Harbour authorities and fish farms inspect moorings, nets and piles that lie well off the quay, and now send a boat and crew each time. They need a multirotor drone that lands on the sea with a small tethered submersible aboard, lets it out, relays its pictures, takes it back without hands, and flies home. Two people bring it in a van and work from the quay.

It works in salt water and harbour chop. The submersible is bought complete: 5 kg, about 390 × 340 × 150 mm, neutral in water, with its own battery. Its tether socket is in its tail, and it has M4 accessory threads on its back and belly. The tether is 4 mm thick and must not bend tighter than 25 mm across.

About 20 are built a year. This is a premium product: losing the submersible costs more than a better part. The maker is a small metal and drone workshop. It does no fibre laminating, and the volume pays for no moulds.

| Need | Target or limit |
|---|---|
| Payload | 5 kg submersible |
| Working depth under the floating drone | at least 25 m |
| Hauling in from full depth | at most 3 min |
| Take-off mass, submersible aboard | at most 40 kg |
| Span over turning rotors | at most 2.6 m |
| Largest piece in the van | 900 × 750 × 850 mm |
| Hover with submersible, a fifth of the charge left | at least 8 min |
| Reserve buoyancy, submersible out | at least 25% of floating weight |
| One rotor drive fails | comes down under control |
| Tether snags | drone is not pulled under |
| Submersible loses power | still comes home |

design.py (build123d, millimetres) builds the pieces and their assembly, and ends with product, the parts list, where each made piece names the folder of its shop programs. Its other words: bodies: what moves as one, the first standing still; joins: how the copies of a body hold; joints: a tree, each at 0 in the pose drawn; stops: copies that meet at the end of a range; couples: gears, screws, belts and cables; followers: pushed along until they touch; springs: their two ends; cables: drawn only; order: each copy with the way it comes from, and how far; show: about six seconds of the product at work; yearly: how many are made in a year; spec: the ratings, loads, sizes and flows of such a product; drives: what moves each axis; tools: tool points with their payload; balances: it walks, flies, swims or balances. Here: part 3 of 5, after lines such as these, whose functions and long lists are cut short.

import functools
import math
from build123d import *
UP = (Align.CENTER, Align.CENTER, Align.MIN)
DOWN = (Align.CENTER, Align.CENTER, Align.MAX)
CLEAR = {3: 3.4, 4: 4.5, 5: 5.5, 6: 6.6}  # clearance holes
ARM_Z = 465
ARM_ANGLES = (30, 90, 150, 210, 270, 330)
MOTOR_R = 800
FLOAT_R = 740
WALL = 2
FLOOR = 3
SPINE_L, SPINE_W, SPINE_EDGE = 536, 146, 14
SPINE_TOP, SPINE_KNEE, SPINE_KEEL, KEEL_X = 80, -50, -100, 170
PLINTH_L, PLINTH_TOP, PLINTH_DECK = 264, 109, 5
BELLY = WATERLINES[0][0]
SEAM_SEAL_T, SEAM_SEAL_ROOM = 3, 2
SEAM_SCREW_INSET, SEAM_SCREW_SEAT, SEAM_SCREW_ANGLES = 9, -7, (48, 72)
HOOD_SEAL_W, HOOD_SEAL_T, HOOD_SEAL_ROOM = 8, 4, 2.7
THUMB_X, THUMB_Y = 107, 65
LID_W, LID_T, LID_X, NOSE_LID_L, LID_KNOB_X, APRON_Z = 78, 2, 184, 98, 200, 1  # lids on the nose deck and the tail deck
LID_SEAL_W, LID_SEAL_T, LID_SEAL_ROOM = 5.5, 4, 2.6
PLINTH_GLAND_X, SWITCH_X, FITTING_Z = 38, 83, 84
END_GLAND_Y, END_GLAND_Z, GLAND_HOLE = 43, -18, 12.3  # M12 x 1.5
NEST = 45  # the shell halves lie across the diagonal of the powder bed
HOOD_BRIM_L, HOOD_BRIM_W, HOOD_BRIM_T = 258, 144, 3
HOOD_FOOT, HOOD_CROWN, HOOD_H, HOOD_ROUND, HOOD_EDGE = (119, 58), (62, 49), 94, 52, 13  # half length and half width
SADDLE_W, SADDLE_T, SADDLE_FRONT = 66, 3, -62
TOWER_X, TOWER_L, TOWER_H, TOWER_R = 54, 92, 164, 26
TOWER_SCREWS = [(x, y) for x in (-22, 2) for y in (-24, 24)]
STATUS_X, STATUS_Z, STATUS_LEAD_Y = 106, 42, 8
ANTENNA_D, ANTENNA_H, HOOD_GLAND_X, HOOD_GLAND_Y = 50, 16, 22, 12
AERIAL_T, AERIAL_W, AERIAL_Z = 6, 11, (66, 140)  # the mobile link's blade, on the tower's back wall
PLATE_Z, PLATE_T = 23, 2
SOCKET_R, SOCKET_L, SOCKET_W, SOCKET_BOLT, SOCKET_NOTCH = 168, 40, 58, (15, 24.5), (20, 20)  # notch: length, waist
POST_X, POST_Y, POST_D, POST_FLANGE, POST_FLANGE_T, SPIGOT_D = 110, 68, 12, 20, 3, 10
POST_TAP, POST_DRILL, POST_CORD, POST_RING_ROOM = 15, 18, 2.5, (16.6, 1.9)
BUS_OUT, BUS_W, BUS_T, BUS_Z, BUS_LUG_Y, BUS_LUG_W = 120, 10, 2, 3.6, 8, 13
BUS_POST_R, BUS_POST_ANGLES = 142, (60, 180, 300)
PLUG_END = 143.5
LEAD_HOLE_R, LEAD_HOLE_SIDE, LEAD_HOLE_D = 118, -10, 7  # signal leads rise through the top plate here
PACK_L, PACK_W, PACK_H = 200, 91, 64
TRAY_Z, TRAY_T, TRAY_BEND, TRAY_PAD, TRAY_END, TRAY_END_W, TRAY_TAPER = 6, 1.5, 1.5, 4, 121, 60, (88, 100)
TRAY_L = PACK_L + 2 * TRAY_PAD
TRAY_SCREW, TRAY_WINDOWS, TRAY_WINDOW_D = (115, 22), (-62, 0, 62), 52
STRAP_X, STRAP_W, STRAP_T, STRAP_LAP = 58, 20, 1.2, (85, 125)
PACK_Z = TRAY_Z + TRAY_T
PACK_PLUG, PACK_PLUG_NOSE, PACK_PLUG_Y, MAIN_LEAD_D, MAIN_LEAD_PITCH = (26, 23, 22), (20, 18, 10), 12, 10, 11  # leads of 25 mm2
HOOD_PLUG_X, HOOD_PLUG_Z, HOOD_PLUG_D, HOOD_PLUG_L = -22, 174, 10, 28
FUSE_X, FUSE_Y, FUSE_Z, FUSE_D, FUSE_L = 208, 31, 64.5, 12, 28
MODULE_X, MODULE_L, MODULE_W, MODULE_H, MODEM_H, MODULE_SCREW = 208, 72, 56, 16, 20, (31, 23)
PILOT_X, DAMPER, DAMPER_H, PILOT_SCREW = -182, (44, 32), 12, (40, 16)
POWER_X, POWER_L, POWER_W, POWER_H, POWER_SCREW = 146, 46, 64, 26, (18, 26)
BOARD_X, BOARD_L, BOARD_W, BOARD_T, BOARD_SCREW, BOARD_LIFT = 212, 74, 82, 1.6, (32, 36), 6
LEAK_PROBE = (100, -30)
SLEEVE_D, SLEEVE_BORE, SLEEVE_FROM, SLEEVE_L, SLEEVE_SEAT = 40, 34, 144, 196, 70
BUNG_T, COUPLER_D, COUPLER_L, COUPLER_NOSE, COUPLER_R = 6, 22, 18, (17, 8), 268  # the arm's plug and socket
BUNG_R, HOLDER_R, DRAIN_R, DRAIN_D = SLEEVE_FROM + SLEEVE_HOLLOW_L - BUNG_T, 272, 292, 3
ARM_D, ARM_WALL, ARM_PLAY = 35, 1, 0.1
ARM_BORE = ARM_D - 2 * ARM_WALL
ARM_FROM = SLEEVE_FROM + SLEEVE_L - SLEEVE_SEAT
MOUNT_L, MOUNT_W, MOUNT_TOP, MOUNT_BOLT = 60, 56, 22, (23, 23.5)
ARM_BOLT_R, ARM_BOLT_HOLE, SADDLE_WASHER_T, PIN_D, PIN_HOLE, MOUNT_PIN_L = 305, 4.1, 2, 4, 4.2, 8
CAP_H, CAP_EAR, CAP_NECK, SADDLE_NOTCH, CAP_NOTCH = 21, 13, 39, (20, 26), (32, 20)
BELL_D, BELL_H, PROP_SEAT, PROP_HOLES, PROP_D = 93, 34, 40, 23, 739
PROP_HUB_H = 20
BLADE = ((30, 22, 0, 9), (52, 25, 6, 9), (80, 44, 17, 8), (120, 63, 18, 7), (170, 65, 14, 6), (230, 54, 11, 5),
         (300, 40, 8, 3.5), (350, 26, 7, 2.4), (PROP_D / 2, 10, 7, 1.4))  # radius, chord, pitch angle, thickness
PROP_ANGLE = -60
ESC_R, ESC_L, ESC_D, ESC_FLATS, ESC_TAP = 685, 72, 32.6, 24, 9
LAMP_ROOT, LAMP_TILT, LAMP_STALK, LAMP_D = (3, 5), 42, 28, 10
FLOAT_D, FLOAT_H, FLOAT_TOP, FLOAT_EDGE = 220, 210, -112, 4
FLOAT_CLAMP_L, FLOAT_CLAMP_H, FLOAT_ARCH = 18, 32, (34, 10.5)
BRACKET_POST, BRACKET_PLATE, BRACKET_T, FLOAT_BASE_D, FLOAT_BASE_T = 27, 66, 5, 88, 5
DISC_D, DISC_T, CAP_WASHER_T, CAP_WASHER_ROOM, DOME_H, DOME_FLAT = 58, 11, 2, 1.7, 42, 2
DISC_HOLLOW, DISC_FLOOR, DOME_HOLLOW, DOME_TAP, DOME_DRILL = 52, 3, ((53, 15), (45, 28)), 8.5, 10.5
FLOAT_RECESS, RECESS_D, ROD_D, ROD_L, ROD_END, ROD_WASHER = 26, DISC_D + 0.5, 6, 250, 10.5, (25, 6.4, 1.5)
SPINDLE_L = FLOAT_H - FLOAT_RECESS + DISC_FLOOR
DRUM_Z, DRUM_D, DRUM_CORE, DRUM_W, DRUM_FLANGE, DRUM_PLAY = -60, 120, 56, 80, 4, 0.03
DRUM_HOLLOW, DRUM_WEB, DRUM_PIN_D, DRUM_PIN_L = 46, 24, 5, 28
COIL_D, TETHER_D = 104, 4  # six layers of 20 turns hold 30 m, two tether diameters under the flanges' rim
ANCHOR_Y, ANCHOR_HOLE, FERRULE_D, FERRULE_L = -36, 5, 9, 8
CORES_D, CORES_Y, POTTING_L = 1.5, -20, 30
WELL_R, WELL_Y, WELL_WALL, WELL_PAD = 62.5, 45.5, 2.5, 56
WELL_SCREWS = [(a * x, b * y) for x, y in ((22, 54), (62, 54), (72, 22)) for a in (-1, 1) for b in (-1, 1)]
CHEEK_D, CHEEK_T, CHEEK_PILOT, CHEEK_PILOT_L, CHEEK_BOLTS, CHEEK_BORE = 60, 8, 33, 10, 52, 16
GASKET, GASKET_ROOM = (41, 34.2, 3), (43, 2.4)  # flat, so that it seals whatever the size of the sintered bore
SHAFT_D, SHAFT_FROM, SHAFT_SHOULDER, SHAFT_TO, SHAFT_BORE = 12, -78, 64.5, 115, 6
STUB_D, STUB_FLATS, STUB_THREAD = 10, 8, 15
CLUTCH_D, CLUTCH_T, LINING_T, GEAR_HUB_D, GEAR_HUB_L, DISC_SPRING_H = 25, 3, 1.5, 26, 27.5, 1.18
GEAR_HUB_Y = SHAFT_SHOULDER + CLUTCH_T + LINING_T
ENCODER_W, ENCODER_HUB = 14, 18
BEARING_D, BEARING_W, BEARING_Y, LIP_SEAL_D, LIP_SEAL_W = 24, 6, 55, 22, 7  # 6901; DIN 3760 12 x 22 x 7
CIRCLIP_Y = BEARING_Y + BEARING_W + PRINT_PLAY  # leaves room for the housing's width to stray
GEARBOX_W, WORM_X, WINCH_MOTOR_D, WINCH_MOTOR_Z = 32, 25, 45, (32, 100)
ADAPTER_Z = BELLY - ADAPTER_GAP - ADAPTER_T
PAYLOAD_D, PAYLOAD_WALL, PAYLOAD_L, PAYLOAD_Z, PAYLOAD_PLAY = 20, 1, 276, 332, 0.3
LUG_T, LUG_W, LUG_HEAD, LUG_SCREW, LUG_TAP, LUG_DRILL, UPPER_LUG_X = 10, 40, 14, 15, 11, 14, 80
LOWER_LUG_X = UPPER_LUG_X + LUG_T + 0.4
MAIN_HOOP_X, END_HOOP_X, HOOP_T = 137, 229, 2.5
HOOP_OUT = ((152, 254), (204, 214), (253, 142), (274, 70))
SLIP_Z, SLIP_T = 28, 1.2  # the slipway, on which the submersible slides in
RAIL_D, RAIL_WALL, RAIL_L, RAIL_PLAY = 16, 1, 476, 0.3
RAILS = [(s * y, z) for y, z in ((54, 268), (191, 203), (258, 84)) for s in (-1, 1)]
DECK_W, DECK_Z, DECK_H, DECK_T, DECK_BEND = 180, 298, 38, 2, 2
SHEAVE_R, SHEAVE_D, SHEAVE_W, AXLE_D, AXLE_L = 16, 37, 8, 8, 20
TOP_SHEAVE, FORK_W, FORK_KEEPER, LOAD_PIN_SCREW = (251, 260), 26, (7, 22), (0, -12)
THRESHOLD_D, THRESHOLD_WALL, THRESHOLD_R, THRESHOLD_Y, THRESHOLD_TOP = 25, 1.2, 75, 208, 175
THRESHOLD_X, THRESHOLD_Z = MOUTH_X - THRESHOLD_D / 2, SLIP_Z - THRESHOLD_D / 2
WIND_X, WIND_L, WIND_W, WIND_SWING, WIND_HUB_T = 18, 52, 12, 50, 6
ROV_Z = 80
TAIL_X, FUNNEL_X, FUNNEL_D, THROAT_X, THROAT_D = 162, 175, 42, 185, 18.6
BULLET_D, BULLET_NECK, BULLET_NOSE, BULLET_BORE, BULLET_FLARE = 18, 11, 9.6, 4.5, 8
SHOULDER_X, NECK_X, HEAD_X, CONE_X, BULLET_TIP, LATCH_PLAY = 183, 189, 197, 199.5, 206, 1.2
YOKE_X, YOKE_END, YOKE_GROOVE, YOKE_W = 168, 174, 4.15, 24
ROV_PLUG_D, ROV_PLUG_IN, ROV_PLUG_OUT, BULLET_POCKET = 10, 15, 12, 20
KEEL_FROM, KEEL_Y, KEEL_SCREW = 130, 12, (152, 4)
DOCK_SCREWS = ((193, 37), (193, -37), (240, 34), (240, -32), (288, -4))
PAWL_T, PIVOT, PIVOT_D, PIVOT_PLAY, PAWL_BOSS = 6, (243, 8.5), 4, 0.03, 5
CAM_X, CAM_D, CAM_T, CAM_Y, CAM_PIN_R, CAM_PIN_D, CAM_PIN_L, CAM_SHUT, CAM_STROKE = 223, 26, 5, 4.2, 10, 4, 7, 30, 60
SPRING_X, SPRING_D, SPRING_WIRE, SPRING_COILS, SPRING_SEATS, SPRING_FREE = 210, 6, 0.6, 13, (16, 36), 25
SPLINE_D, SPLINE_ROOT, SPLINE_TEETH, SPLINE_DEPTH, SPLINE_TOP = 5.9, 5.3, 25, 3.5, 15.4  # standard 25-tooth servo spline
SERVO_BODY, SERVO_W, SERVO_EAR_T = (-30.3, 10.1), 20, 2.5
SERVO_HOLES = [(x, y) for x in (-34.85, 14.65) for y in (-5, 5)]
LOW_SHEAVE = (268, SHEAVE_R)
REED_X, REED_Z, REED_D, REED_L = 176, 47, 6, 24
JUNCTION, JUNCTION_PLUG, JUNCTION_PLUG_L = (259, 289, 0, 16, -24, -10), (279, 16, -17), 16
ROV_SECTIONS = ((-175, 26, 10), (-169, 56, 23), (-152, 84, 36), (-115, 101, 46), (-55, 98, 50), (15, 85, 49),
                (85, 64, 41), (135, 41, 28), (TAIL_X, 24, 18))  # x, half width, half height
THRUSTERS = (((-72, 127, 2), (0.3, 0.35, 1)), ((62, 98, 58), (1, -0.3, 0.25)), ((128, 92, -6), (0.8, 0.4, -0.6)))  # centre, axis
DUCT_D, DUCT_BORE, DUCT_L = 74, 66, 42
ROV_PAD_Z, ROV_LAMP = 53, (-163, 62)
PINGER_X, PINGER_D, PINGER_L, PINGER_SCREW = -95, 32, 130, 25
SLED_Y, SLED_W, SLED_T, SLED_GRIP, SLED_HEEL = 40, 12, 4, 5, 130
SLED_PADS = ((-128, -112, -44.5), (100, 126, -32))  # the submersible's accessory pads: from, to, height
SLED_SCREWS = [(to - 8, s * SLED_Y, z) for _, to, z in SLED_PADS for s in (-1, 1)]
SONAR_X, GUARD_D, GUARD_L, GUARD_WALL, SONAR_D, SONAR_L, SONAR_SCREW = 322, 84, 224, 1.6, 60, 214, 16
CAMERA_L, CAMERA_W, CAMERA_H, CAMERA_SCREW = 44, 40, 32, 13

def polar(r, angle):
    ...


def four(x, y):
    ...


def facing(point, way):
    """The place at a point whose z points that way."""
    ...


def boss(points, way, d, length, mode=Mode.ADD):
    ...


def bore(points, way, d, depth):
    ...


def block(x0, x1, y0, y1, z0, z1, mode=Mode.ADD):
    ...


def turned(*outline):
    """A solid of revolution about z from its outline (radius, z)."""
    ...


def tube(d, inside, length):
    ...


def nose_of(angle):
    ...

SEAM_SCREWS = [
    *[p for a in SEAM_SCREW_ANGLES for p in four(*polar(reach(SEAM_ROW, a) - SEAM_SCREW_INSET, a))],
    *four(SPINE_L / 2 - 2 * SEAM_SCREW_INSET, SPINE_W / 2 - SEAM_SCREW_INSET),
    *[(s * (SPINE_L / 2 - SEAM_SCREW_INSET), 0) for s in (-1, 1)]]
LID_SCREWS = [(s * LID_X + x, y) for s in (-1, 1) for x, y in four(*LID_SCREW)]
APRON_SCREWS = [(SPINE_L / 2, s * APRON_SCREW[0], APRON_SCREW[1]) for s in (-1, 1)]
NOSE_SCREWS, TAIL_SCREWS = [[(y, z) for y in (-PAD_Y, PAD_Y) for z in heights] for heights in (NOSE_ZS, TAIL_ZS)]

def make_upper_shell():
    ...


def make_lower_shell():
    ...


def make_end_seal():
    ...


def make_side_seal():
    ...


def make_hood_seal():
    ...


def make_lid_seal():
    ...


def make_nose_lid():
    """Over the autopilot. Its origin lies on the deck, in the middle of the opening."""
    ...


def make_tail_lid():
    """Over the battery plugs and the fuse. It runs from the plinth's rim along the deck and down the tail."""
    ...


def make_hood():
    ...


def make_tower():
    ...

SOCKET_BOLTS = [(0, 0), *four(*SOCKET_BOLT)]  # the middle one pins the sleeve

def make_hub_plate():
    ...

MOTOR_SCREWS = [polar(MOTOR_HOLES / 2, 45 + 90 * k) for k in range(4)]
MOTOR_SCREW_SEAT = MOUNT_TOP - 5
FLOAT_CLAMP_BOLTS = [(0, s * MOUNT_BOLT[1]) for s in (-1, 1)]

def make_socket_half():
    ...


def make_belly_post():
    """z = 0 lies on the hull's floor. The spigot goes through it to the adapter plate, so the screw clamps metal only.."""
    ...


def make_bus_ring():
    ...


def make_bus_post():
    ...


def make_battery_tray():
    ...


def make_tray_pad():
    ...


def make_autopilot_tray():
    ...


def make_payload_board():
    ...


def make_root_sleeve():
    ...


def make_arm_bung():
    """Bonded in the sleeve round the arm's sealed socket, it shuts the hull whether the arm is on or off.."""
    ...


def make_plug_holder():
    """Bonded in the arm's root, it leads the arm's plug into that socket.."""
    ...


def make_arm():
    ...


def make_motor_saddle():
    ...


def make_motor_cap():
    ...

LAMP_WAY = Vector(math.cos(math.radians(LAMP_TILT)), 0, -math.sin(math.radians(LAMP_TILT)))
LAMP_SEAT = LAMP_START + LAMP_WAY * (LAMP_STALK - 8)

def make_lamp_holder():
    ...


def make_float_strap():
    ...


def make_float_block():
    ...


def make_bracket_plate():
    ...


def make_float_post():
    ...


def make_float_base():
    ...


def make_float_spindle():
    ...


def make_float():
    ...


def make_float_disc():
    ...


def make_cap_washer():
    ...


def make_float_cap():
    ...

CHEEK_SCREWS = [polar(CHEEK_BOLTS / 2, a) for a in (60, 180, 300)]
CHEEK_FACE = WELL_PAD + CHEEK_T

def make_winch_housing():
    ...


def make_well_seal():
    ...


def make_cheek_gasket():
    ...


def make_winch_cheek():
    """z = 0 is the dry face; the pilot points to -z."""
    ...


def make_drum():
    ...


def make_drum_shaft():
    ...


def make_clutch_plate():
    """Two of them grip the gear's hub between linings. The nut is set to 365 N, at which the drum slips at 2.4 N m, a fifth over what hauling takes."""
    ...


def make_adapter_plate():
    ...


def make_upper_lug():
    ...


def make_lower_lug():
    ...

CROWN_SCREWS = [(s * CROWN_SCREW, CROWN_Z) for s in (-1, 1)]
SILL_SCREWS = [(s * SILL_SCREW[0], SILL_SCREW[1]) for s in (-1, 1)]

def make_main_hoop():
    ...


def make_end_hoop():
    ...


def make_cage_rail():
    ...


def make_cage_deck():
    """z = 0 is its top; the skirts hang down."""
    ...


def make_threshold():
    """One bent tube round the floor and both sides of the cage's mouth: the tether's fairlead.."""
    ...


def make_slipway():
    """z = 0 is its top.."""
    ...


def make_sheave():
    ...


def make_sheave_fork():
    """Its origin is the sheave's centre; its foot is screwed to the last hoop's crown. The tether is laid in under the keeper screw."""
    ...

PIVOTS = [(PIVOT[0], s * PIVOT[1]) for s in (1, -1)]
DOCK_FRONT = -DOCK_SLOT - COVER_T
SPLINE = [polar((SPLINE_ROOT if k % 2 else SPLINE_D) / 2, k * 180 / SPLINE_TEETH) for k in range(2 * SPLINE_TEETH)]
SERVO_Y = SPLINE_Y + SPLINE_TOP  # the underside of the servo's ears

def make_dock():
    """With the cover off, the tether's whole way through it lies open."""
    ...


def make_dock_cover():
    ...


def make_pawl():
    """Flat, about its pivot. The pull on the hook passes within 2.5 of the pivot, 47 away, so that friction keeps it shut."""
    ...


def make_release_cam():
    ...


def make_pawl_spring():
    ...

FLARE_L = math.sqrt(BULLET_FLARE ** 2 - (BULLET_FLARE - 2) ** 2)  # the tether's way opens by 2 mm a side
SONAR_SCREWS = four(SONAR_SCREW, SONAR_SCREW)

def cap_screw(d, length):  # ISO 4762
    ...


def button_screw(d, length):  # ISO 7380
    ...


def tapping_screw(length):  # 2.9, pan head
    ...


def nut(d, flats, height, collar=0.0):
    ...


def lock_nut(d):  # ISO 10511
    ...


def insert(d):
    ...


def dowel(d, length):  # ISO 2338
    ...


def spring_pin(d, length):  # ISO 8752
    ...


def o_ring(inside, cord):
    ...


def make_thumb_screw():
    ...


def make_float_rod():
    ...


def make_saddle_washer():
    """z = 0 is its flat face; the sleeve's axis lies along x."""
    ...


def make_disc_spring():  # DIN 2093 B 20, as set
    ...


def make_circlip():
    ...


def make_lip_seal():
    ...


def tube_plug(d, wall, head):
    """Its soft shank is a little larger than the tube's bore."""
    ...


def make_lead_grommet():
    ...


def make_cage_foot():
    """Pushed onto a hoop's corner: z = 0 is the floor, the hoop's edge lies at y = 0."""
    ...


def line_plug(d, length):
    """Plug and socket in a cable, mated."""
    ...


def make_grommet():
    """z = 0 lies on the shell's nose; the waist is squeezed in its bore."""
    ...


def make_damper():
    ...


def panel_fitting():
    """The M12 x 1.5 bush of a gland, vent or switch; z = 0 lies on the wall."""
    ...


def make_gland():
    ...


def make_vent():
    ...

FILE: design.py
def make_arming_switch():
    with BuildPart() as switch:
        with BuildSketch():
            RectangleRounded(28, 38, 4)
        extrude(amount=5)
        with BuildSketch(Plane.XY.offset(5)):  # guard over the button
            RectangleRounded(18, 26, 4)
        extrude(amount=4, taper=20)
        panel_fitting()
        boss([(0, 0, -8)], (0, 0, -1), 10, 10)
    return switch.part


# ---------------------------------------------------------------- bought units

def case(length, width, height, radius=3):
    with BuildSketch() as outline:
        RectangleRounded(length, width, radius)
    extrude(outline.sketch, amount=height)


def make_motor_base():
    with BuildPart() as base:
        add(turned((7, 0), (32, 0), (42, 2.5), (42, 4), (28, 4), (28, 7), (13, 7), (13, 28), (11, 28), (11, 22), (9, 22), (9, 8), (11, 8), (11, 2), (7, 2)))
        bore([(x, y, 0) for x, y in MOTOR_SCREWS], (0, 0, 1), 4, 6.5)
    return base.part


def make_motor_windings():
    with BuildPart() as stator:  # 36 wound teeth
        with BuildSketch(Plane.XY.offset(8)):
            Circle(27)
            with PolarLocations(33, 36):
                Rectangle(14.6, 4)
            Circle(13, mode=Mode.SUBTRACT)
        extrude(amount=19)
    return stator.part


def make_motor_bell():
    r = BELL_D / 2
    with BuildPart() as bell:
        add(turned((0, 2), (5, 2), (5, 29), (14, 29), (14, 30.5), (41, 30.5), (41, 7), (43.5, 7), (43.5, 2), (r, 2), (r, BELL_H - 1.5),
                   (r - 1.5, BELL_H), (22, BELL_H), (21, PROP_SEAT), (5, PROP_SEAT), (5, PROP_SEAT + 3), (0, PROP_SEAT + 3)))
        with BuildSketch(Plane.XY.offset(BELL_H)):  # windows between the spokes
            with PolarLocations(32, 6):
                SlotOverall(24, 12, rotation=90)
        extrude(amount=-4, mode=Mode.SUBTRACT)
        bore([(x, y, PROP_SEAT) for x, y in PROP_SCREWS], (0, 0, -1), 3, 8)
    return bell.part


PROP_SCREWS = [polar(PROP_HOLES / 2, 45 + 90 * k) for k in range(4)]


def make_left_propeller():
    """It lifts when it turns anticlockwise, seen from above."""
    with BuildPart() as blade:
        for r, chord, angle, thick in BLADE:
            with BuildSketch(Plane.YZ.offset(r)):
                with Locations((-0.12 * (chord - BLADE[0][1]), PROP_HUB_H / 2)):
                    Ellipse(chord / 2, thick / 2, rotation=angle)
        loft()
    with BuildPart() as prop:
        for z in (0, PROP_HUB_H - 4):  # the two plates of the folding hub
            with BuildSketch(Plane.XY.offset(z)):
                SlotOverall(96, 22)
                Circle(18)
            extrude(amount=4)
        Cylinder(16, PROP_HUB_H, align=UP)
        boss([(s * 37, 0, 0) for s in (-1, 1)], (0, 0, 1), 9, PROP_HUB_H + 4)  # the blades' bolts
        with PolarLocations(0, 2):
            add(blade.part)
        bore([(0, 0, 0)], (0, 0, 1), 10.05, 4)
        bore([(x, y, 0) for x, y in PROP_SCREWS], (0, 0, 1), 3.2, PROP_HUB_H)
    return prop.part


def make_right_propeller():
    with BuildPart() as prop:
        mirror(make_left_propeller(), about=Plane.XZ)
    return prop.part


def make_speed_controller():
    with BuildPart() as esc:
        Cylinder(ESC_D / 2, ESC_L, align=UP)
        Box(ARM_D, ESC_FLATS, ESC_L, align=UP, mode=Mode.INTERSECT)
        bore([(-ESC_D / 2, 0, FLOAT_R - ESC_R)], (1, 0, 0), 4, ESC_TAP)
    return esc.part


def make_arm_lamp():
    with BuildPart() as lamp:
        Cylinder(LAMP_D / 2, 22, align=UP)
        fillet(lamp.faces().sort_by(Axis.Z)[-1].edges(), 3)
    return lamp.part


def make_arm_plug():
    with BuildPart() as plug:  # socket and plug, mated
        block(BUS_OUT, PLUG_END, -4, 4, -8, 8)
        chamfer(plug.edges().filter_by(Axis.X).group_by(Axis.Z)[-1], 2)  # the key
    return plug.part


def make_arm_socket():
    with BuildPart() as socket:  # z = 0 is the mating face
        Cylinder(COUPLER_D / 2, COUPLER_L, align=DOWN)
        chamfer(socket.edges().filter_by(GeomType.CIRCLE), 0.5)
        extrude(coupler_nose(0.1), amount=-COUPLER_NOSE[1], mode=Mode.SUBTRACT)
    return socket.part


def make_arm_connector():
    with BuildPart() as plug:
        Cylinder(COUPLER_D / 2, COUPLER_L, align=UP)
        extrude(coupler_nose(0), amount=0.5 - COUPLER_NOSE[1])
        chamfer(plug.faces().sort_by(Axis.Z)[0].edges(), 1)
    return plug.part


def coupler_nose(play):
    with BuildSketch() as nose:
        Circle(COUPLER_NOSE[0] / 2 + play)
        with Locations((COUPLER_NOSE[0] / 2 - 2 + play, 0)):  # the key
            Rectangle(4, COUPLER_D, align=(Align.MIN, Align.CENTER), mode=Mode.SUBTRACT)
    return nose.sketch


def make_battery():
    with BuildPart() as pack:
        Box(PACK_L, PACK_W, PACK_H, align=UP)
        fillet(pack.edges(), 4)
        block(-42, 42, -30, 30, PACK_H - 4, PACK_H, Mode.SUBTRACT)
        block(-42, 42, -10, 10, PACK_H - 1.5, PACK_H)  # the carrying strap lies flush
    return pack.part


def make_battery_plug():
    with BuildPart() as plug:
        case(*PACK_PLUG)
        chamfer(plug.faces().sort_by(Axis.Z)[-1].edges(), 2)
        Box(*PACK_PLUG_NOSE, align=DOWN)
        chamfer(plug.faces().sort_by(Axis.Z)[0].edges(), 1)
    return plug.part


def webbing(width, closed, open_end):
    """A U of webbing across the packs, drawn tight; closed is the height of its inside."""
    up = math.copysign(1, closed - open_end)
    with BuildPart() as strap:
        block(-STRAP_W / 2, STRAP_W / 2, -width / 2 - STRAP_T, width / 2 + STRAP_T, open_end, closed + up * STRAP_T)
        block(-STRAP_W / 2, STRAP_W / 2, -width / 2, width / 2, open_end, closed, Mode.SUBTRACT)
    return strap.part


def make_battery_sling():
    """Bonded under the tray before the deck goes in; its ends stand up into the hatch."""
    return webbing(PACK_W, TRAY_Z, STRAP_LAP[1])


def make_battery_strap():
    """Closes over the packs, on the sling's ends."""
    return webbing(PACK_W + 2 * STRAP_T - 0.2, PACK_Z + 2 * PACK_H - 0.1, STRAP_LAP[0])


def module(height, hole):
    with BuildPart() as unit:
        case(MODULE_L, MODULE_W, height)
        bore([(x, y, 0) for x, y in four(*MODULE_SCREW)], (0, 0, 1), hole, height)
    return unit.part


def make_power_switch():
    with BuildPart() as unit:
        case(POWER_L, POWER_W, POWER_H)
        bore([(x, y, 0) for x, y in four(*POWER_SCREW)], (0, 0, 1), 3, 8)
        with Locations(*[((POWER_L - PACK_PLUG[0]) / 2, s * PACK_PLUG_Y, POWER_H) for s in (-1, 1)]):  # the batteries' inlets
            Box(*[size + 0.1 for size in PACK_PLUG_NOSE], align=DOWN, mode=Mode.SUBTRACT)
    return unit.part


def make_autopilot():
    with BuildPart() as unit:
        case(94, 44, 16)
        block(-19, 19, -19, 19, 16, 33)  # the inertial unit
        chamfer(unit.faces().sort_by(Axis.Z)[-1].edges(), 2)
        bore([(x, y, 0) for x, y in four(*PILOT_SCREW)], (0, 0, 1), 3, 8)
    return unit.part


def make_antenna():
    with BuildPart() as puck:
        Cylinder(ANTENNA_D / 2, ANTENNA_H, align=DOWN)
        chamfer(puck.edges().filter_by(GeomType.CIRCLE), 2)
    return puck.part


def make_aerial():
    with BuildPart() as blade:
        case(AERIAL_T, AERIAL_W, AERIAL_Z[1] - AERIAL_Z[0], 1)
    return blade.part


def make_status_lamp():
    with BuildPart() as lamp:
        case(26, 26, 4, 4)
        chamfer(lamp.faces().sort_by(Axis.Z)[-1].edges(), 1.5)
    return lamp.part


def make_leak_probe():
    with BuildPart() as probe:
        case(24, 14, 8, 2)
    return probe.part


def make_camera():
    with BuildPart() as camera:  # it hangs under z = 0 and looks along +x
        Box(CAMERA_L, CAMERA_W, CAMERA_H, align=DOWN)
        fillet(camera.edges().filter_by(Axis.X), 5)
        boss([(CAMERA_L / 2, 0, -CAMERA_H / 2)], (1, 0, 0), 26, 12)
        bore([(CAMERA_L / 2 + 12, 0, -CAMERA_H / 2)], (-1, 0, 0), 20, 2)
        bore([(0, s * CAMERA_SCREW, 0) for s in (-1, 1)], (0, 0, -1), 3, 8)
    return camera.part


def make_rangefinder():
    with BuildPart() as unit:
        Box(22, 36, 18, align=DOWN)
        boss([(0, s * 9, -18) for s in (-1, 1)], (0, 0, -1), 15, 9)
        bore([(0, s * CAMERA_SCREW, 0) for s in (-1, 1)], (0, 0, -1), 3, 8)
    return unit.part


def make_receiver():
    with BuildPart() as receiver:
        Cylinder(SONAR_D / 2, SONAR_L, align=DOWN)
        fillet(receiver.faces().sort_by(Axis.Z)[0].edges(), 8)
        boss([(0, 0, 0)], (0, 0, 1), 14, 30)  # connector
        for angle in (30, 225):  # hydrophones on stalks
            root, way = Vector(*polar(10, angle), 4 - SONAR_L), Vector(*polar(0.22, angle), -1).normalized()
            boss([root], way, 6, 125)
            boss([root + way * 118], way, 10, 18)
        bore([(x, y, 0) for x, y in SONAR_SCREWS], (0, 0, -1), 4, 11)
    return receiver.part


def make_gear_motor():
    """z = 0 lies on the cheek, the output's axis is z, the motor stands along -y."""
    with BuildPart() as unit:
        Cylinder(CHEEK_D / 2, GEARBOX_W, align=UP)
        boss([(WORM_X, 22, GEARBOX_W / 2)], (0, -1, 0), 24, 22 + WINCH_MOTOR_Z[0])
        boss([(WORM_X, -WINCH_MOTOR_Z[0], GEARBOX_W / 2)], (0, -1, 0), WINCH_MOTOR_D, WINCH_MOTOR_Z[1] - WINCH_MOTOR_Z[0])
        bore([(0, 0, 0)], (0, 0, 1), GEAR_HUB_D + 0.1, GEARBOX_W)
        bore([(x, y, 0) for x, y in CHEEK_SCREWS], (0, 0, 1), CLEAR[4], GEARBOX_W)
    return unit.part


def make_gear_motor_output():
    return tube(GEAR_HUB_D, STUB_D + 0.05, GEAR_HUB_L)


def make_encoder():
    with BuildPart() as stator:
        add(tube(CHEEK_D, ENCODER_HUB + 0.1, ENCODER_W))
        bore([(x, y, 0) for x, y in CHEEK_SCREWS], (0, 0, 1), CLEAR[4], ENCODER_W)
    return stator.part


def make_load_pin():
    """z = 0 lies on the fork's cheek; the ear keeps its measuring axis on the tether's pull."""
    with BuildPart() as pin:
        Cylinder(AXLE_D / 2, FORK_W, align=DOWN)
        chamfer(pin.faces().sort_by(Axis.Z)[0].edges(), 0.8)
        Cylinder(7, 14, align=UP)
        with BuildSketch():
            SlotCenterPoint((0, -LOAD_PIN_SCREW[1] / 2), (0, -LOAD_PIN_SCREW[1]), 9)
        extrude(amount=2)
        bore([(0, -LOAD_PIN_SCREW[1], 0)], (0, 0, 1), 3.2, 2)
    return pin.part


def make_slip_ring():
    with BuildPart() as stator:
        add(turned((6.05, 0), (CHEEK_D / 2, 0), (CHEEK_D / 2, 2.5), (11, 2.5), (11, 28), (0, 28), (0, 24), (6.05, 24)))
        bore([(x, y, 0) for x, y in CHEEK_SCREWS], (0, 0, 1), CLEAR[4], 2.5)
    return stator.part


def make_slip_ring_rotor():
    return turned((1.8, -8), (SHAFT_BORE / 2 - 0.02, -8), (SHAFT_BORE / 2 - 0.02, 0), (6, 0), (6, 23.8), (0, 23.8), (0, 0), (1.8, 0))

def make_shaft_potting():
    """It fills the end of the shaft's bore and the cross hole, round the tether's cores."""
    with BuildPart() as resin:
        boss([(0, 0, CORES_Y + 3)], (0, 0, -1), SHAFT_BORE - 0.04, POTTING_L)
        boss([(0, 0, CORES_Y)], (0, -1, 0), ANCHOR_HOLE - 0.04, SHAFT_D / 2)
        with BuildLine() as cores:
            FilletPolyline((0, -SHAFT_D, CORES_Y), (0, 0, CORES_Y), (0, 0, SHAFT_FROM), radius=3 * CORES_D)
        with BuildSketch(Plane((0, -SHAFT_D, CORES_Y), z_dir=(0, 1, 0))):
            Circle(CORES_D / 2 + 0.1)
        sweep(path=cores.line, mode=Mode.SUBTRACT)
    return resin.part


def make_bullet_potting():
    """It holds the splayed aramid behind the plug, and beds the tether up to the flare."""
    core, way, pocket, end = TETHER_D / 2, BULLET_BORE / 2 - 0.02, ROV_PLUG_D / 2 + 0.03, BULLET_TIP - TAIL_X - FLARE_L
    return turned((core, ROV_PLUG_OUT), (pocket, ROV_PLUG_OUT), (pocket, BULLET_POCKET), (way, BULLET_POCKET), (way, end), (core, end))


def make_tether_coil():
    return tube(COIL_D, DRUM_CORE, DRUM_W)


def make_servo_case():
    """z = 0 is the underside of the ears; the output's axis is z."""
    with BuildPart() as servo:
        block(*SERVO_BODY, -SERVO_W / 2, SERVO_W / 2, -26.7, 10)
        fillet(servo.edges().filter_by(Axis.Z), 1)
        block(-37.35, 17.15, -SERVO_W / 2, SERVO_W / 2, 0, SERVO_EAR_T)
        boss([(0, 0, 10)], (0, 0, 1), 13, 1.6)
        bore([(0, 0, 9.6)], (0, 0, 1), SPLINE_D + 0.1, 2)
        bore([(x, y, 0) for x, y in SERVO_HOLES], (0, 0, 1), 3.2, SERVO_EAR_T)
    return servo.part


def make_servo_output():
    with BuildPart() as spline:
        with BuildSketch(Plane.XY.offset(9.6)):
            Polygon(*SPLINE, align=None)
        extrude(amount=SPLINE_TOP - 9.6)
        bore([(0, 0, SPLINE_TOP)], (0, 0, -1), 3, 5.3)
    return spline.part


def make_junction():
    with BuildPart() as box:
        block(*JUNCTION)
        fillet(box.edges().filter_by(Axis.Z), 2)
        boss([JUNCTION_PLUG], (0, 1, 0), 10, JUNCTION_PLUG_L)
    return box.part


THRUSTER_PLACES = [facing((x, s * y, z), (a, s * b, c)) for (x, y, z), (a, b, c) in THRUSTERS for s in (-1, 1)]


def make_rov_hull():
    with BuildPart() as duct:
        with BuildSketch(Plane.XZ):
            with Locations(((DUCT_D + DUCT_BORE) / 4, 0)):
                RectangleRounded((DUCT_D - DUCT_BORE) / 2 + 0.4, DUCT_L, 1.8)
        revolve(axis=Axis.Z)
        add(turned((0, -30), (6, -27), (11, -20), (13, -12), (13, 0), (2.5, 0), (2.5, 10), (0, 10)))  # motor pod and shaft
        with Locations((0, 0, -10)), PolarLocations(22, 3):
            Box(24, 2.5, 9)
    with BuildPart() as hull:
        for x, half_width, half_height in ROV_SECTIONS:
            with BuildSketch(Plane.YZ.offset(x)):
                Ellipse(half_width, half_height, rotation=180)
        loft()
        for (x, y, z), _ in THRUSTERS[1:]:  # pylons
            for s in (-1, 1):
                boss([(x - 14, s * y / 5, z / 5)], (14, s * 0.8 * y, 0.8 * z), 22, math.hypot(14, 0.8 * y, 0.8 * z) - 26)
        for start, end, z in SLED_PADS:  # accessory pads
            for s in (-1, 1):
                block(start, end, s * (SLED_Y - SLED_W / 2), s * (SLED_Y + SLED_W / 2), z, -4)
        block(PINGER_X - 22, PINGER_X + 22, -PINGER_SCREW - 8, PINGER_SCREW + 8, 30, ROV_PAD_Z)  # accessory pad
        with BuildSketch(Plane.XZ):  # tail fin and wing
            Polygon((112, 12), (TAIL_X - 2, 12), (TAIL_X - 2, 56), (182, 63), (142, 63), align=None)
        extrude(amount=5, both=True)
        with BuildSketch(Plane.XY.offset(62)):
            with Locations((182, 0)):
                Ellipse(26, 58)
        extrude(amount=5)
        with Locations(*THRUSTER_PLACES):
            Cylinder(DUCT_BORE / 2 + 1, 64, mode=Mode.SUBTRACT)
            add(duct.part)
        bore([(ROV_LAMP[0] + 8, s * ROV_LAMP[1], 0) for s in (-1, 1)], (-1, 0, 0), 26, 30)
        bore([(ROV_LAMP[0] + 2, 0, 0)], (-1, 0, 0), 38, 30)
        bore([(TAIL_X, 0, 0)], (-1, 0, 0), ROV_PLUG_D + 0.05, ROV_PLUG_IN + 0.5)  # its own tether socket
        bore(SLED_SCREWS, (0, 0, 1), 4, 10)
        bore([(PINGER_X, s * PINGER_SCREW, ROV_PAD_Z) for s in (-1, 1)], (0, 0, -1), 4, 10)
    return hull.part


def dome(d, rim, rise):
    with BuildPart() as lens:
        with BuildSketch(Plane.XZ):
            with BuildLine():
                Polyline((0, rim + rise), (0, 0), (d / 2, 0), (d / 2, rim))
                TangentArc((0, rim + rise), (d / 2, rim), tangent=(1, 0))
            make_face()
        revolve(axis=Axis.Z)
    return lens.part


def make_thruster_propeller():
    with BuildPart() as prop:
        with PolarLocations(19, 3):
            Box(26, 22, 1.6, rotation=(28, 0, 0))
        Cylinder(DUCT_BORE / 2 - 2, 30, mode=Mode.INTERSECT)
        add(turned((0, -7.7), (12, -7.7), (11, 6), (7, 14), (0, 19)))
        bore([(0, 0, -7.7)], (0, 0, 1), 5.06, 10)
    return prop.part


def make_pinger():
    r = PINGER_D / 2
    return turned((0, -PINGER_L / 2), (r - 2, -PINGER_L / 2), (r, 2 - PINGER_L / 2), (r, PINGER_L / 2 - 18), (r - 4, PINGER_L / 2 - 16),
                  (r - 4, PINGER_L / 2), (r - 7, PINGER_L / 2 + 8), (0, PINGER_L / 2 + 12))


def make_reed_switch():
    with BuildPart() as switch:
        Cylinder(REED_D / 2, REED_L, align=UP)
    return switch.part


def make_magnet():
    with BuildPart() as magnet:
        Cylinder(3, 3, align=UP)
    return magnet.part


# ---------------------------------------------------------------- places

X, Y, Z = Vector(1, 0, 0), Vector(0, 1, 0), Vector(0, 0, 1)
SIDES = (-1, 1)
FLIP = Rot(180, 0, 0)
ALONG = Rot(0, 90, 0)  # lays a piece's z along x
AIR = Pos(0, 0, ARM_Z)
HOOD = AIR * Pos(0, 0, PLINTH_TOP)
BOOM = AIR * Rot(0, 0, 180)
DOCK = Pos(0, 0, ROV_Z)
WINCH = AIR * Pos(0, 0, DRUM_Z)
WIND = Pos(WIND_X, 0, DECK_Z)
DECK_TOP, UNDERSIDE = PLATE_Z + PLATE_T, -PLATE_Z - PLATE_T
ARMS = [AIR * Rot(0, 0, a) for a in ARM_ANGLES]
MOUNTS = [arm * Pos(MOTOR_R, 0, 0) for arm in ARMS]
MOTORS = [mount * Pos(0, 0, MOUNT_TOP) for mount in MOUNTS]
BELLS = [motor * Rot(0, 0, PROP_ANGLE - a) for motor, a in zip(MOTORS, ARM_ANGLES)]
TIPS = [mount * Pos(MOUNT_L / 2, 0, 0) for mount in MOUNTS]
FLOATS = [arm * Pos(FLOAT_R, 0, 0) for arm in ARMS]
FLOAT_DECK = FLOAT_TOP + FLOAT_BASE_T
LOW_DISC = FLOAT_TOP - SPINDLE_L  # the underside of its floor
HOOP_XS = (-MAIN_HOOP_X, MAIN_HOOP_X, -END_HOOP_X, END_HOOP_X)
PINGER = DOCK * Pos(PINGER_X, 0, ROV_PAD_Z + PINGER_D / 2)
THRUSTER_HUBS = [DOCK * place * Pos(0, 0, 7.8) for place in THRUSTER_PLACES]
FITTINGS = [  # the point on the wall, and the way out: tail gland, nose gland, plinth gland, vent, arming switch, hood glands
    *[(Vector(s * SPINE_L / 2, END_GLAND_Y, END_GLAND_Z), s * X) for s in (1, -1)],
    *[(Vector(x, s * SPINE_W / 2, FITTING_Z), s * Y) for x, s in ((PLINTH_GLAND_X, -1), (PLINTH_GLAND_X, 1), (SWITCH_X, -1))],
    *[(Vector(HOOD_GLAND_X, s * HOOD_GLAND_Y, PLINTH_TOP + HOOD_H), Z) for s in SIDES]]


def frame(origin, x_way, z_way):
    return Plane(origin, x_dir=x_way, z_dir=z_way).location


def on_drum(y, side=1):
    """The place on the winch's axis whose z points to that side."""
    return WINCH * frame((0, y, 0), X, side * Y)


def pattern(places, points, z, flip=False):
    return [place * Pos(x, y, z) * (FLIP if flip else Pos()) for place in places for x, y in points]


def copies(piece, places):
    return [place * piece for place in places]


DRUM = on_drum(0) * Rot(0, 0, 180)  # its pin faces the well's mouth
SERVO = DOCK * frame((CAM_X, SERVO_Y, 0), Z, -Y)
CAM = DOCK * frame((CAM_X, CAM_Y + CAM_T, 0), (math.cos(math.radians(CAM_SHUT)), 0, math.sin(math.radians(CAM_SHUT))), -Y)
SHEAVES = [Vector(TOP_SHEAVE[0], 0, TOP_SHEAVE[1]), Vector(LOW_SHEAVE[0], 0, ROV_Z + LOW_SHEAVE[1])]
PAD_PLACES = [end * facing((SPINE_L / 2, y, z), X) for end, screws in ((AIR, TAIL_SCREWS), (BOOM, NOSE_SCREWS)) for y, z in screws]
HOOP_PLACES = [*[facing((END_HOOP_X - HOOP_T / 2, y, z), X) for y, z in SILL_SCREWS],
               *[facing((END_HOOP_X + HOOP_T / 2, y, z), -X) for y, z in CROWN_SCREWS]]
SHOE_PLACES = [facing((HOOP_T / 2 - MAIN_HOOP_X, y, z), -X) for y, z in CROWN_SCREWS]
KEEL_PLACE = facing((*KEEL_SCREW, SLIP_Z), -Z)
FORK = frame(SHEAVES[0] + Y * FORK_W / 2, X, Y)
LIDS = [AIR * Pos(s * LID_X, 0, SPINE_TOP) for s in SIDES]
LID_PLACES = [*pattern([AIR], LID_SCREWS, SPINE_TOP), *[AIR * facing(point, X) for point in APRON_SCREWS]]
COUPLERS = [arm * Pos(COUPLER_R, 0, 0) * ALONG for arm in ARMS]
ARM_BOLTS = [[arm * frame((ARM_BOLT_R, s * (SLEEVE_D / 2 + SADDLE_WASHER_T), 0), X, s * Y) for arm in ARMS] for s in (1, -1)]
YOKE_BOLT = [DOCK * facing((YOKE_X, s * YOKE_W / 2, BULLET_D / 2), s * Y) for s in (1, -1)]
CLUTCH_TOP = GEAR_HUB_Y + GEAR_HUB_L + LINING_T + CLUTCH_T
ENCODER_Y = -CHEEK_FACE - ENCODER_W
FERRULE_SEAT = -math.sqrt(DRUM_HOLLOW ** 2 - FERRULE_D ** 2) / 2
AERIAL_X = TOWER_X + TOWER_L / 2 - WALL - AERIAL_T / 2
PACK_PLUG_X = POWER_X + (POWER_L - PACK_PLUG[0]) / 2
CAMERA_SCREWS = [(0, s * CAMERA_SCREW) for s in SIDES]
CENTRE = [(0, 0)]

if __name__ == "__main__":
    assembly = Compound(children=[
        # Cage
        *copies(make_main_hoop(), [frame((x - HOOP_T / 2, 0, 0), Y, X) for x in HOOP_XS[:2]]),  # Main hoop
        *copies(make_end_hoop(), [frame((x - HOOP_T / 2, 0, 0), Y, X) for x in HOOP_XS[2:]]),  # End hoop
        *copies(make_cage_rail(), [Pos(-RAIL_L / 2, y, z) * ALONG for y, z in RAILS]),  # Cage rail
        *copies(tube_plug(RAIL_D, RAIL_WALL, 2), [facing((e * RAIL_L / 2, y, z), e * X) for e in SIDES for y, z in RAILS]),  # Cage plug
        Pos(0, 0, DECK_Z) * make_cage_deck(),  # Cage deck-1
        Pos(0, 0, SLIP_Z) * make_slipway(),  # Slipway-1
        Pos(THRESHOLD_X, 0, 0) * make_threshold(),  # Threshold-1
        *copies(tube_plug(THRESHOLD_D, THRESHOLD_WALL, 6), [Pos(THRESHOLD_X, s * THRESHOLD_Y, THRESHOLD_TOP) for s in SIDES]),  # Threshold plug
        *copies(make_cage_foot(), [frame((x, s * HOOP_OUT[-1][0], 0), s * X, Z) for s in SIDES for x in HOOP_XS]),  # Cage foot
        *copies(make_lower_lug(), [frame((x - LUG_T / 2, y, PAYLOAD_Z), Y, X) for x, y in four(LOWER_LUG_X, POST_Y)]),  # Lower lug
        *copies(cap_screw(5, 12), pattern([Pos()], four(LOWER_LUG_X, POST_Y), DECK_Z - DECK_T, True)),  # Screw M5x12
        Pos(SHEAVES[0]) * make_sheave_fork(),  # Sheave fork-1
        *copies(make_sheave(), [facing(centre, Y) for centre in SHEAVES]),  # Sheave
        FORK * make_load_pin(),  # Load pin-1
        FORK * Pos(LOAD_PIN_SCREW[0], -LOAD_PIN_SCREW[1], 2) * tapping_screw(9.5),  # Load pin screw-1
        FORK * Pos(FORK_KEEPER[0], -FORK_KEEPER[1], 0) * tapping_screw(25),  # Keeper screw-1
        facing(SHEAVES[1] - Y * AXLE_L / 2, Y) * dowel(AXLE_D, AXLE_L),  # Sheave axle-1
        *copies(insert(4), HOOP_PLACES),  # Insert M4
        *copies(cap_screw(4, 8), [place * Pos(0, 0, HOOP_T) for place in HOOP_PLACES]),  # Hoop screw
        # Dock
        DOCK * make_dock(),  # Dock-1
        DOCK * make_dock_cover(),  # Dock cover-1
        *copies(tapping_screw(19), [DOCK * facing((x, DOCK_FRONT, z), -Y) for x, z in DOCK_SCREWS]),  # Cover screw
        *copies(make_pawl(), [DOCK * frame((PIVOT[0], s * PAWL_T / 2, s * PIVOT[1]), X, -s * Y) for s in (1, -1)]),  # Pawl
        *copies(dowel(PIVOT_D, AXLE_L), [DOCK * facing((x, -AXLE_L / 2, z), Y) for x, z in PIVOTS]),  # Pawl pivot
        *copies(make_pawl_spring(), [DOCK * facing((SPRING_X, 0, s * SPRING_SEATS[0]), s * Z) for s in (1, -1)]),  # Pawl spring
        SERVO * make_servo_case(),  # Servo case-1
        SERVO * Rot(0, 0, CAM_SHUT - 90) * make_servo_output(),  # Servo output-1
        *copies(tapping_screw(9.5), pattern([SERVO], SERVO_HOLES, 0, True)),  # Servo screw
        CAM * make_release_cam(),  # Release cam-1
        CAM * Pos(0, 0, CAM_T) * button_screw(3, 6),  # Cam screw-1
        DOCK * facing((REED_X, 0, REED_Z), X) * make_reed_switch(),  # Reed switch-1
        DOCK * make_junction(),  # Junction box-1
        # Hub
        *copies(make_hub_plate(), [AIR * Pos(0, 0, z) for z in (UNDERSIDE, PLATE_Z)]),  # Hub plate
        *copies(make_socket_half(), [arm * Pos(SOCKET_R, 0, 0) * side for side in (FLIP, Pos()) for arm in ARMS]),  # Socket half
        *copies(cap_screw(4, 60), pattern([arm * Pos(SOCKET_R, 0, 0) for arm in ARMS], SOCKET_BOLTS, DECK_TOP)),  # Socket bolt
        *copies(lock_nut(4), pattern([arm * Pos(SOCKET_R, 0, 0) for arm in ARMS], SOCKET_BOLTS, UNDERSIDE, True)),  # Lock nut M4
        *copies(make_belly_post(), pattern([AIR], four(POST_X, POST_Y), BELLY + FLOOR)),  # Belly post
        *copies(cap_screw(5, 12), pattern([AIR], four(POST_X, POST_Y), -PLATE_Z)),  # Screw M5x12
        *copies(make_bus_ring(), [AIR * side * Pos(0, 0, BUS_Z - BUS_T / 2) for side in (FLIP, Pos())]),  # Bus ring
        *copies(make_bus_post(), [AIR * Rot(0, 0, a) for a in BUS_POST_ANGLES]),  # Bus post
        *copies(make_arm_plug(), ARMS),  # Arm plug
        AIR * Pos(MODULE_X, 0, -PLATE_Z) * module(MODULE_H, CLEAR[3]),  # Converter-1
        AIR * Pos(MODULE_X, 0, MODULE_H - PLATE_Z) * module(MODEM_H, 3),  # Mobile modem-1
        AIR * Pos(-MODULE_X, 0, -PLATE_Z) * module(MODULE_H, CLEAR[3]),  # Computer-1
        AIR * Pos(-MODULE_X, 0, MODULE_H - PLATE_Z) * module(MODEM_H, 3),  # Tether modem-1
        *copies(cap_screw(3, 25), pattern([AIR * Pos(s * MODULE_X, 0, 0) for s in SIDES], four(*MODULE_SCREW), UNDERSIDE, True)),  # Screw M3x25
        *copies(make_lead_grommet(), pattern(ARMS, [(LEAD_HOLE_R, LEAD_HOLE_SIDE)], PLATE_Z)),  # Lead grommet
        AIR * make_battery_tray(),  # Battery tray-1
        *copies(button_screw(3, 8), pattern([AIR], four(*TRAY_SCREW), DECK_TOP + TRAY_T)),  # Screw M3x8
        *copies(lock_nut(3), pattern([AIR], four(*TRAY_SCREW), PLATE_Z, True)),  # Lock nut M3
        *copies(make_battery(), [AIR * Pos(0, 0, PACK_Z + k * PACK_H) for k in range(2)]),  # Battery
        *copies(make_tray_pad(), [AIR * frame((s * TRAY_L / 2, 0, (PACK_Z + DECK_TOP) / 2), Y, -s * X) for s in SIDES]),  # Tray pad
        *copies(make_battery_sling(), [AIR * Pos(s * STRAP_X, 0, 0) for s in SIDES]),  # Battery sling
        *copies(make_battery_strap(), [AIR * Pos(s * STRAP_X, 0, 0) for s in SIDES]),  # Battery strap
        *copies(make_battery_plug(), [AIR * Pos(PACK_PLUG_X, s * PACK_PLUG_Y, DECK_TOP + POWER_H) for s in SIDES]),  # Battery plug
        AIR * facing((FUSE_X, FUSE_Y, FUSE_Z), X) * line_plug(FUSE_D, FUSE_L),  # Avionics fuse-1
        AIR * facing((HOOD_PLUG_X, HOOD_GLAND_Y, HOOD_PLUG_Z), X) * line_plug(HOOD_PLUG_D, HOOD_PLUG_L),  # Hood plug-1
        AIR * facing((HOOD_PLUG_X, -HOOD_GLAND_Y, HOOD_PLUG_Z), X) * line_plug(HOOD_PLUG_D, HOOD_PLUG_L),  # Aerial plug-1
        AIR * Pos(POWER_X, 0, DECK_TOP) * make_power_switch(),  # Power switch-1
        *copies(button_screw(3, 8), pattern([AIR * Pos(POWER_X, 0, 0)], four(*POWER_SCREW), PLATE_Z, True)),  # Screw M3x8
        *copies(tube(6, 3.2, BOARD_LIFT), pattern([AIR * Pos(BOARD_X, 0, 0)], four(*BOARD_SCREW), DECK_TOP)),  # Board spacer
        AIR * Pos(BOARD_X, 0, DECK_TOP + BOARD_LIFT) * make_payload_board(),  # Payload board-1
        *copies(button_screw(3, 16), pattern([AIR * Pos(BOARD_X, 0, 0)], four(*BOARD_SCREW), DECK_TOP + BOARD_LIFT + BOARD_T)),  # Board screw
        *copies(lock_nut(3), pattern([AIR * Pos(BOARD_X, 0, 0)], four(*BOARD_SCREW), PLATE_Z, True)),  # Lock nut M3
        *copies(make_damper(), pattern([AIR * Pos(PILOT_X, 0, 0)], four(*DAMPER), DECK_TOP)),  # Damper
        AIR * Pos(PILOT_X, 0, DECK_TOP + DAMPER_H) * make_autopilot_tray(),  # Autopilot tray-1
        AIR * Pos(PILOT_X, 0, DECK_TOP + DAMPER_H + PLATE_T) * make_autopilot(),  # Autopilot-1
        *copies(button_screw(3, 8), pattern([AIR * Pos(PILOT_X, 0, 0)], four(*PILOT_SCREW), DECK_TOP + DAMPER_H, True)),  # Screw M3x8
        # Arms and rotors
        *copies(make_root_sleeve(), [arm * Pos(SLEEVE_FROM, 0, 0) * ALONG for arm in ARMS]),  # Root sleeve
        *copies(make_arm_bung(), [arm * Pos(BUNG_R, 0, 0) * ALONG for arm in ARMS]),  # Arm bung
        *copies(make_arm_socket(), COUPLERS),  # Arm socket
        *copies(make_grommet(), [arm * Pos(nose_of(a), 0, 0) * ALONG for arm, a in zip(ARMS, ARM_ANGLES)]),  # Arm grommet
        *copies(make_arm(), [arm * Pos(ARM_FROM, 0, 0) * ALONG for arm in ARMS]),  # Arm
        *copies(make_plug_holder(), [arm * Pos(HOLDER_R, 0, 0) * ALONG for arm in ARMS]),  # Plug holder
        *copies(make_arm_connector(), COUPLERS),  # Arm connector
        *copies(make_saddle_washer(), [place for side in ARM_BOLTS for place in side]),  # Saddle washer
        *copies(cap_screw(4, 50), ARM_BOLTS[0]),  # Arm bolt
        *copies(lock_nut(4), ARM_BOLTS[1]),  # Lock nut M4
        *copies(make_speed_controller(), [arm * Pos(ESC_R, 0, (ARM_BORE - ESC_D) / 2) * ALONG for arm in ARMS]),  # Speed controller
        *copies(make_motor_saddle(), MOUNTS),  # Motor saddle
        *copies(make_motor_cap(), [mount * FLIP for mount in MOUNTS]),  # Motor cap
        *copies(cap_screw(4, 20), pattern(MOUNTS, four(*MOUNT_BOLT), -CAP_EAR, True)),  # Screw M4x20
        *copies(spring_pin(PIN_D, MOUNT_PIN_L), pattern(MOUNTS, CENTRE, -CAP_H)),  # Mount pin
        *copies(make_motor_base(), MOTORS),  # Motor base
        *copies(make_motor_windings(), MOTORS),  # Motor stator
        *copies(tube(22, 10.02, 6), [motor * Pos(0, 0, z) for motor in MOTORS for z in (2, 22)]),  # Motor bearing
        *copies(make_motor_bell(), BELLS),  # Motor bell
        *copies(cap_screw(4, 10), pattern(MOUNTS, MOTOR_SCREWS, MOTOR_SCREW_SEAT, True)),  # Screw M4x10
        *copies(make_left_propeller(), pattern(BELLS[::2], CENTRE, PROP_SEAT)),  # Left propeller
        *copies(make_right_propeller(), pattern(BELLS[1::2], CENTRE, PROP_SEAT)),  # Right propeller
        *copies(cap_screw(3, 25), pattern(BELLS, PROP_SCREWS, PROP_SEAT + PROP_HUB_H)),  # Screw M3x25
        *copies(make_lamp_holder(), TIPS),  # Lamp holder
        *copies(make_arm_lamp(), [tip * facing(LAMP_SEAT, LAMP_WAY) for tip in TIPS]),  # Arm lamp
        # Floats
        *copies(make_float_strap(), FLOATS),  # Float strap
        *copies(button_screw(4, 12), pattern(FLOATS, CENTRE, CAP_H)),  # Strap screw
        *copies(make_float_block(), [place * FLIP for place in FLOATS]),  # Float block
        *copies(cap_screw(4, 50), pattern(FLOATS, FLOAT_CLAMP_BOLTS, CAP_EAR)),  # Screw M4x50
        *copies(make_bracket_plate(), pattern(FLOATS, CENTRE, -FLOAT_CLAMP_H - BRACKET_T)),  # Bracket plate
        *copies(make_float_post(), pattern(FLOATS, four(BRACKET_POST, BRACKET_POST), FLOAT_DECK)),  # Float post
        *copies(cap_screw(4, 80), pattern(FLOATS, four(BRACKET_POST, BRACKET_POST), -FLOAT_CLAMP_H)),  # Post screw
        *copies(make_float_base(), pattern(FLOATS, CENTRE, FLOAT_TOP)),  # Float base
        *copies(make_float(), pattern(FLOATS, CENTRE, FLOAT_TOP - FLOAT_H)),  # Float
        *copies(make_float_rod(), pattern(FLOATS, CENTRE, LOW_DISC + ROD_L - ROD_END)),  # Float rod
        *copies(make_float_spindle(), pattern(FLOATS, CENTRE, LOW_DISC)),  # Float spindle
        *copies(tube(*ROD_WASHER), pattern(FLOATS, CENTRE, LOW_DISC, True)),  # Rod washer
        *copies(make_float_disc(), [place * end for place in FLOATS for end in (Pos(0, 0, LOW_DISC + DISC_FLOOR) * FLIP, Pos(0, 0, FLOAT_DECK))]),  # Float disc
        *copies(lock_nut(ROD_D), [*pattern(FLOATS, CENTRE, LOW_DISC - ROD_WASHER[2], True), *pattern(FLOATS, CENTRE, FLOAT_DECK)]),  # Lock nut M6
        *copies(make_cap_washer(), pattern(FLOATS, CENTRE, FLOAT_DECK + DISC_T)),  # Cap washer
        *copies(make_float_cap(), pattern(FLOATS, CENTRE, FLOAT_DECK + DISC_T + CAP_WASHER_ROOM)),  # Float cap
        # Winch
        WINCH * make_winch_housing(),  # Winch housing-1
        *copies(insert(4), pattern([on_drum(s * WELL_PAD, s) for s in SIDES], CHEEK_SCREWS, 0)),  # Insert M4
        *copies(make_winch_cheek(), [on_drum(s * CHEEK_FACE, s) for s in SIDES]),  # Winch cheek
        *copies(make_cheek_gasket(), [on_drum(s * (WELL_PAD - GASKET_ROOM[1]), s) for s in SIDES]),  # Cheek gasket
        *copies(make_lip_seal(), [on_drum(s * (BEARING_Y - 0.5), -s) for s in SIDES]),  # Lip seal
        *copies(tube(BEARING_D, 16.4, BEARING_W), [on_drum(s * BEARING_Y, s) for s in SIDES]),  # Bearing outer ring
        *copies(tube(15.8, SHAFT_D, BEARING_W), [on_drum(s * BEARING_Y, s) for s in SIDES]),  # Bearing inner ring
        *copies(make_circlip(), [on_drum(s * (CIRCLIP_Y + 0.05), s) for s in SIDES]),  # Circlip
        DRUM * make_drum_shaft(),  # Drum shaft-1
        DRUM * make_drum(),  # Drum-1
        DRUM * facing((0, -DRUM_PIN_L / 2, 0), Y) * spring_pin(DRUM_PIN_D, DRUM_PIN_L),  # Drum pin-1
        DRUM * facing((0, FERRULE_SEAT, ANCHOR_Y), Y) * tube(FERRULE_D, TETHER_D, FERRULE_L),  # Tether ferrule-1
        DRUM * make_shaft_potting(),  # Shaft potting-1
        on_drum(-DRUM_W / 2) * make_tether_coil(),  # Tether coil-1
        on_drum(CHEEK_FACE) * make_gear_motor(),  # Winch gear motor-1
        DRUM * Pos(0, 0, GEAR_HUB_Y) * make_gear_motor_output(),  # Winch gear output-1
        *copies(make_clutch_plate(), [DRUM * Pos(0, 0, y) for y in (SHAFT_SHOULDER, CLUTCH_TOP - CLUTCH_T)]),  # Clutch plate
        *copies(tube(CLUTCH_D, STUB_D + 0.5, LINING_T), [DRUM * Pos(0, 0, y) for y in (GEAR_HUB_Y - LINING_T, GEAR_HUB_Y + GEAR_HUB_L)]),  # Clutch lining
        DRUM * Pos(0, 0, CLUTCH_TOP) * make_disc_spring(),  # Disc spring-1
        DRUM * Pos(0, 0, CLUTCH_TOP + DISC_SPRING_H) * lock_nut(STUB_D),  # Lock nut M10-1
        *copies(cap_screw(4, 45), pattern([on_drum(CHEEK_FACE)], CHEEK_SCREWS, GEARBOX_W)),  # Screw M4x45
        on_drum(-CHEEK_FACE, -1) * make_encoder(),  # Drum encoder-1
        on_drum(-CHEEK_FACE - 0.5, -1) * tube(ENCODER_HUB, SHAFT_D + 0.04, ENCODER_W - 1),  # Encoder hub-1
        on_drum(ENCODER_Y, -1) * make_slip_ring(),  # Slip ring stator-1
        on_drum(SHAFT_FROM, -1) * make_slip_ring_rotor(),  # Slip ring rotor-1
        *copies(cap_screw(4, 30), pattern([on_drum(ENCODER_Y, -1)], CHEEK_SCREWS, 2.5)),  # Screw M4x30
        AIR * Pos(0, 0, BELLY + FLOOR) * make_well_seal(),  # Well seal-1
        *copies(tapping_screw(13), pattern([AIR], WELL_SCREWS, BELLY, True)),  # Well screw
        # Shell
        AIR * Rot(-NEST, 0, 0) * make_lower_shell(),  # Lower shell-1
        AIR * Rot(-NEST, 0, 0) * make_upper_shell(),  # Upper shell-1
        *copies(make_end_seal(), [AIR * Rot(0, 0, a) * Pos(0, 0, -SEAM_SEAL_ROOM) for a in (0, 180)]),  # End seal

        *copies(make_side_seal(), [AIR * Pos(0, 0, SEAM_SEAL_T / 2 - SEAM_SEAL_ROOM) * Rot(0, b, a) * Pos(0, 0, -SEAM_SEAL_T / 2) for b in (0, 180) for a in (0, 180)]),  # Side seal
        *copies(insert(3), pattern([AIR], SEAM_SCREWS, 0, True)),  # Insert M3
        *copies(cap_screw(3, 12), pattern([AIR], SEAM_SCREWS, SEAM_SCREW_SEAT, True)),  # Seam screw
        *copies(o_ring(SPIGOT_D, POST_CORD), pattern([AIR], four(POST_X, POST_Y), BELLY + FLOOR - POST_RING_ROOM[1] / 2)),  # Post O-ring
        AIR * Pos(*LEAK_PROBE, BELLY + FLOOR) * make_leak_probe(),  # Leak probe-1
        *copies(make_gland(), [AIR * facing(*fitting) for fitting in FITTINGS[:3] + FITTINGS[5:]]),  # Cable gland
        AIR * facing(*FITTINGS[3]) * make_vent(),  # Vent-1
        AIR * facing(*FITTINGS[4]) * make_arming_switch(),  # Arming switch-1
        *copies(nut(12, 18, 5), [AIR * facing(point - way * WALL, -way) for point, way in FITTINGS]),  # Gland nut
        AIR * Pos(0, 0, PLINTH_TOP - HOOD_SEAL_ROOM) * make_hood_seal(),  # Hood seal-1
        *copies(insert(3), pattern([HOOD], four(THUMB_X, THUMB_Y), 0)),  # Insert M3
        HOOD * make_hood(),  # Hood-1
        *copies(make_thumb_screw(), pattern([HOOD], four(THUMB_X, THUMB_Y), HOOD_BRIM_T)),  # Thumb screw
        *copies(insert(3), pattern([HOOD], TOWER_SCREWS, HOOD_H)),  # Insert M3
        HOOD * make_tower(),  # Tower-1
        *copies(button_screw(3, 8), pattern([HOOD], TOWER_SCREWS, HOOD_H + SADDLE_T)),  # Screw M3x8
        HOOD * Pos(TOWER_X, 0, TOWER_H - 4) * make_antenna(),  # Satellite antenna-1
        HOOD * facing((STATUS_X, 0, STATUS_Z), X) * make_status_lamp(),  # Status lamp-1
        HOOD * Pos(AERIAL_X, 0, AERIAL_Z[0]) * make_aerial(),  # Mobile aerial-1
        *copies(make_lid_seal(), pattern(LIDS, CENTRE, -LID_SEAL_ROOM)),  # Lid seal
        LIDS[0] * make_nose_lid(),  # Nose lid-1
        LIDS[1] * make_tail_lid(),  # Tail lid-1
        *copies(insert(3), LID_PLACES),  # Insert M3
        *copies(button_screw(3, 8), [place * Pos(0, 0, LID_T) for place in LID_PLACES]),  # Lid screw
        # Quick release between shell and cage
        AIR * Pos(0, 0, ADAPTER_Z) * make_adapter_plate(),  # Adapter plate-1
        *copies(cap_screw(5, 16), pattern([AIR], four(POST_X, POST_Y), ADAPTER_Z, True)),  # Belly screw
        *copies(make_upper_lug(), [frame((x - LUG_T / 2, y, PAYLOAD_Z), -Y, X) for x, y in four(UPPER_LUG_X, POST_Y)]),  # Upper lug
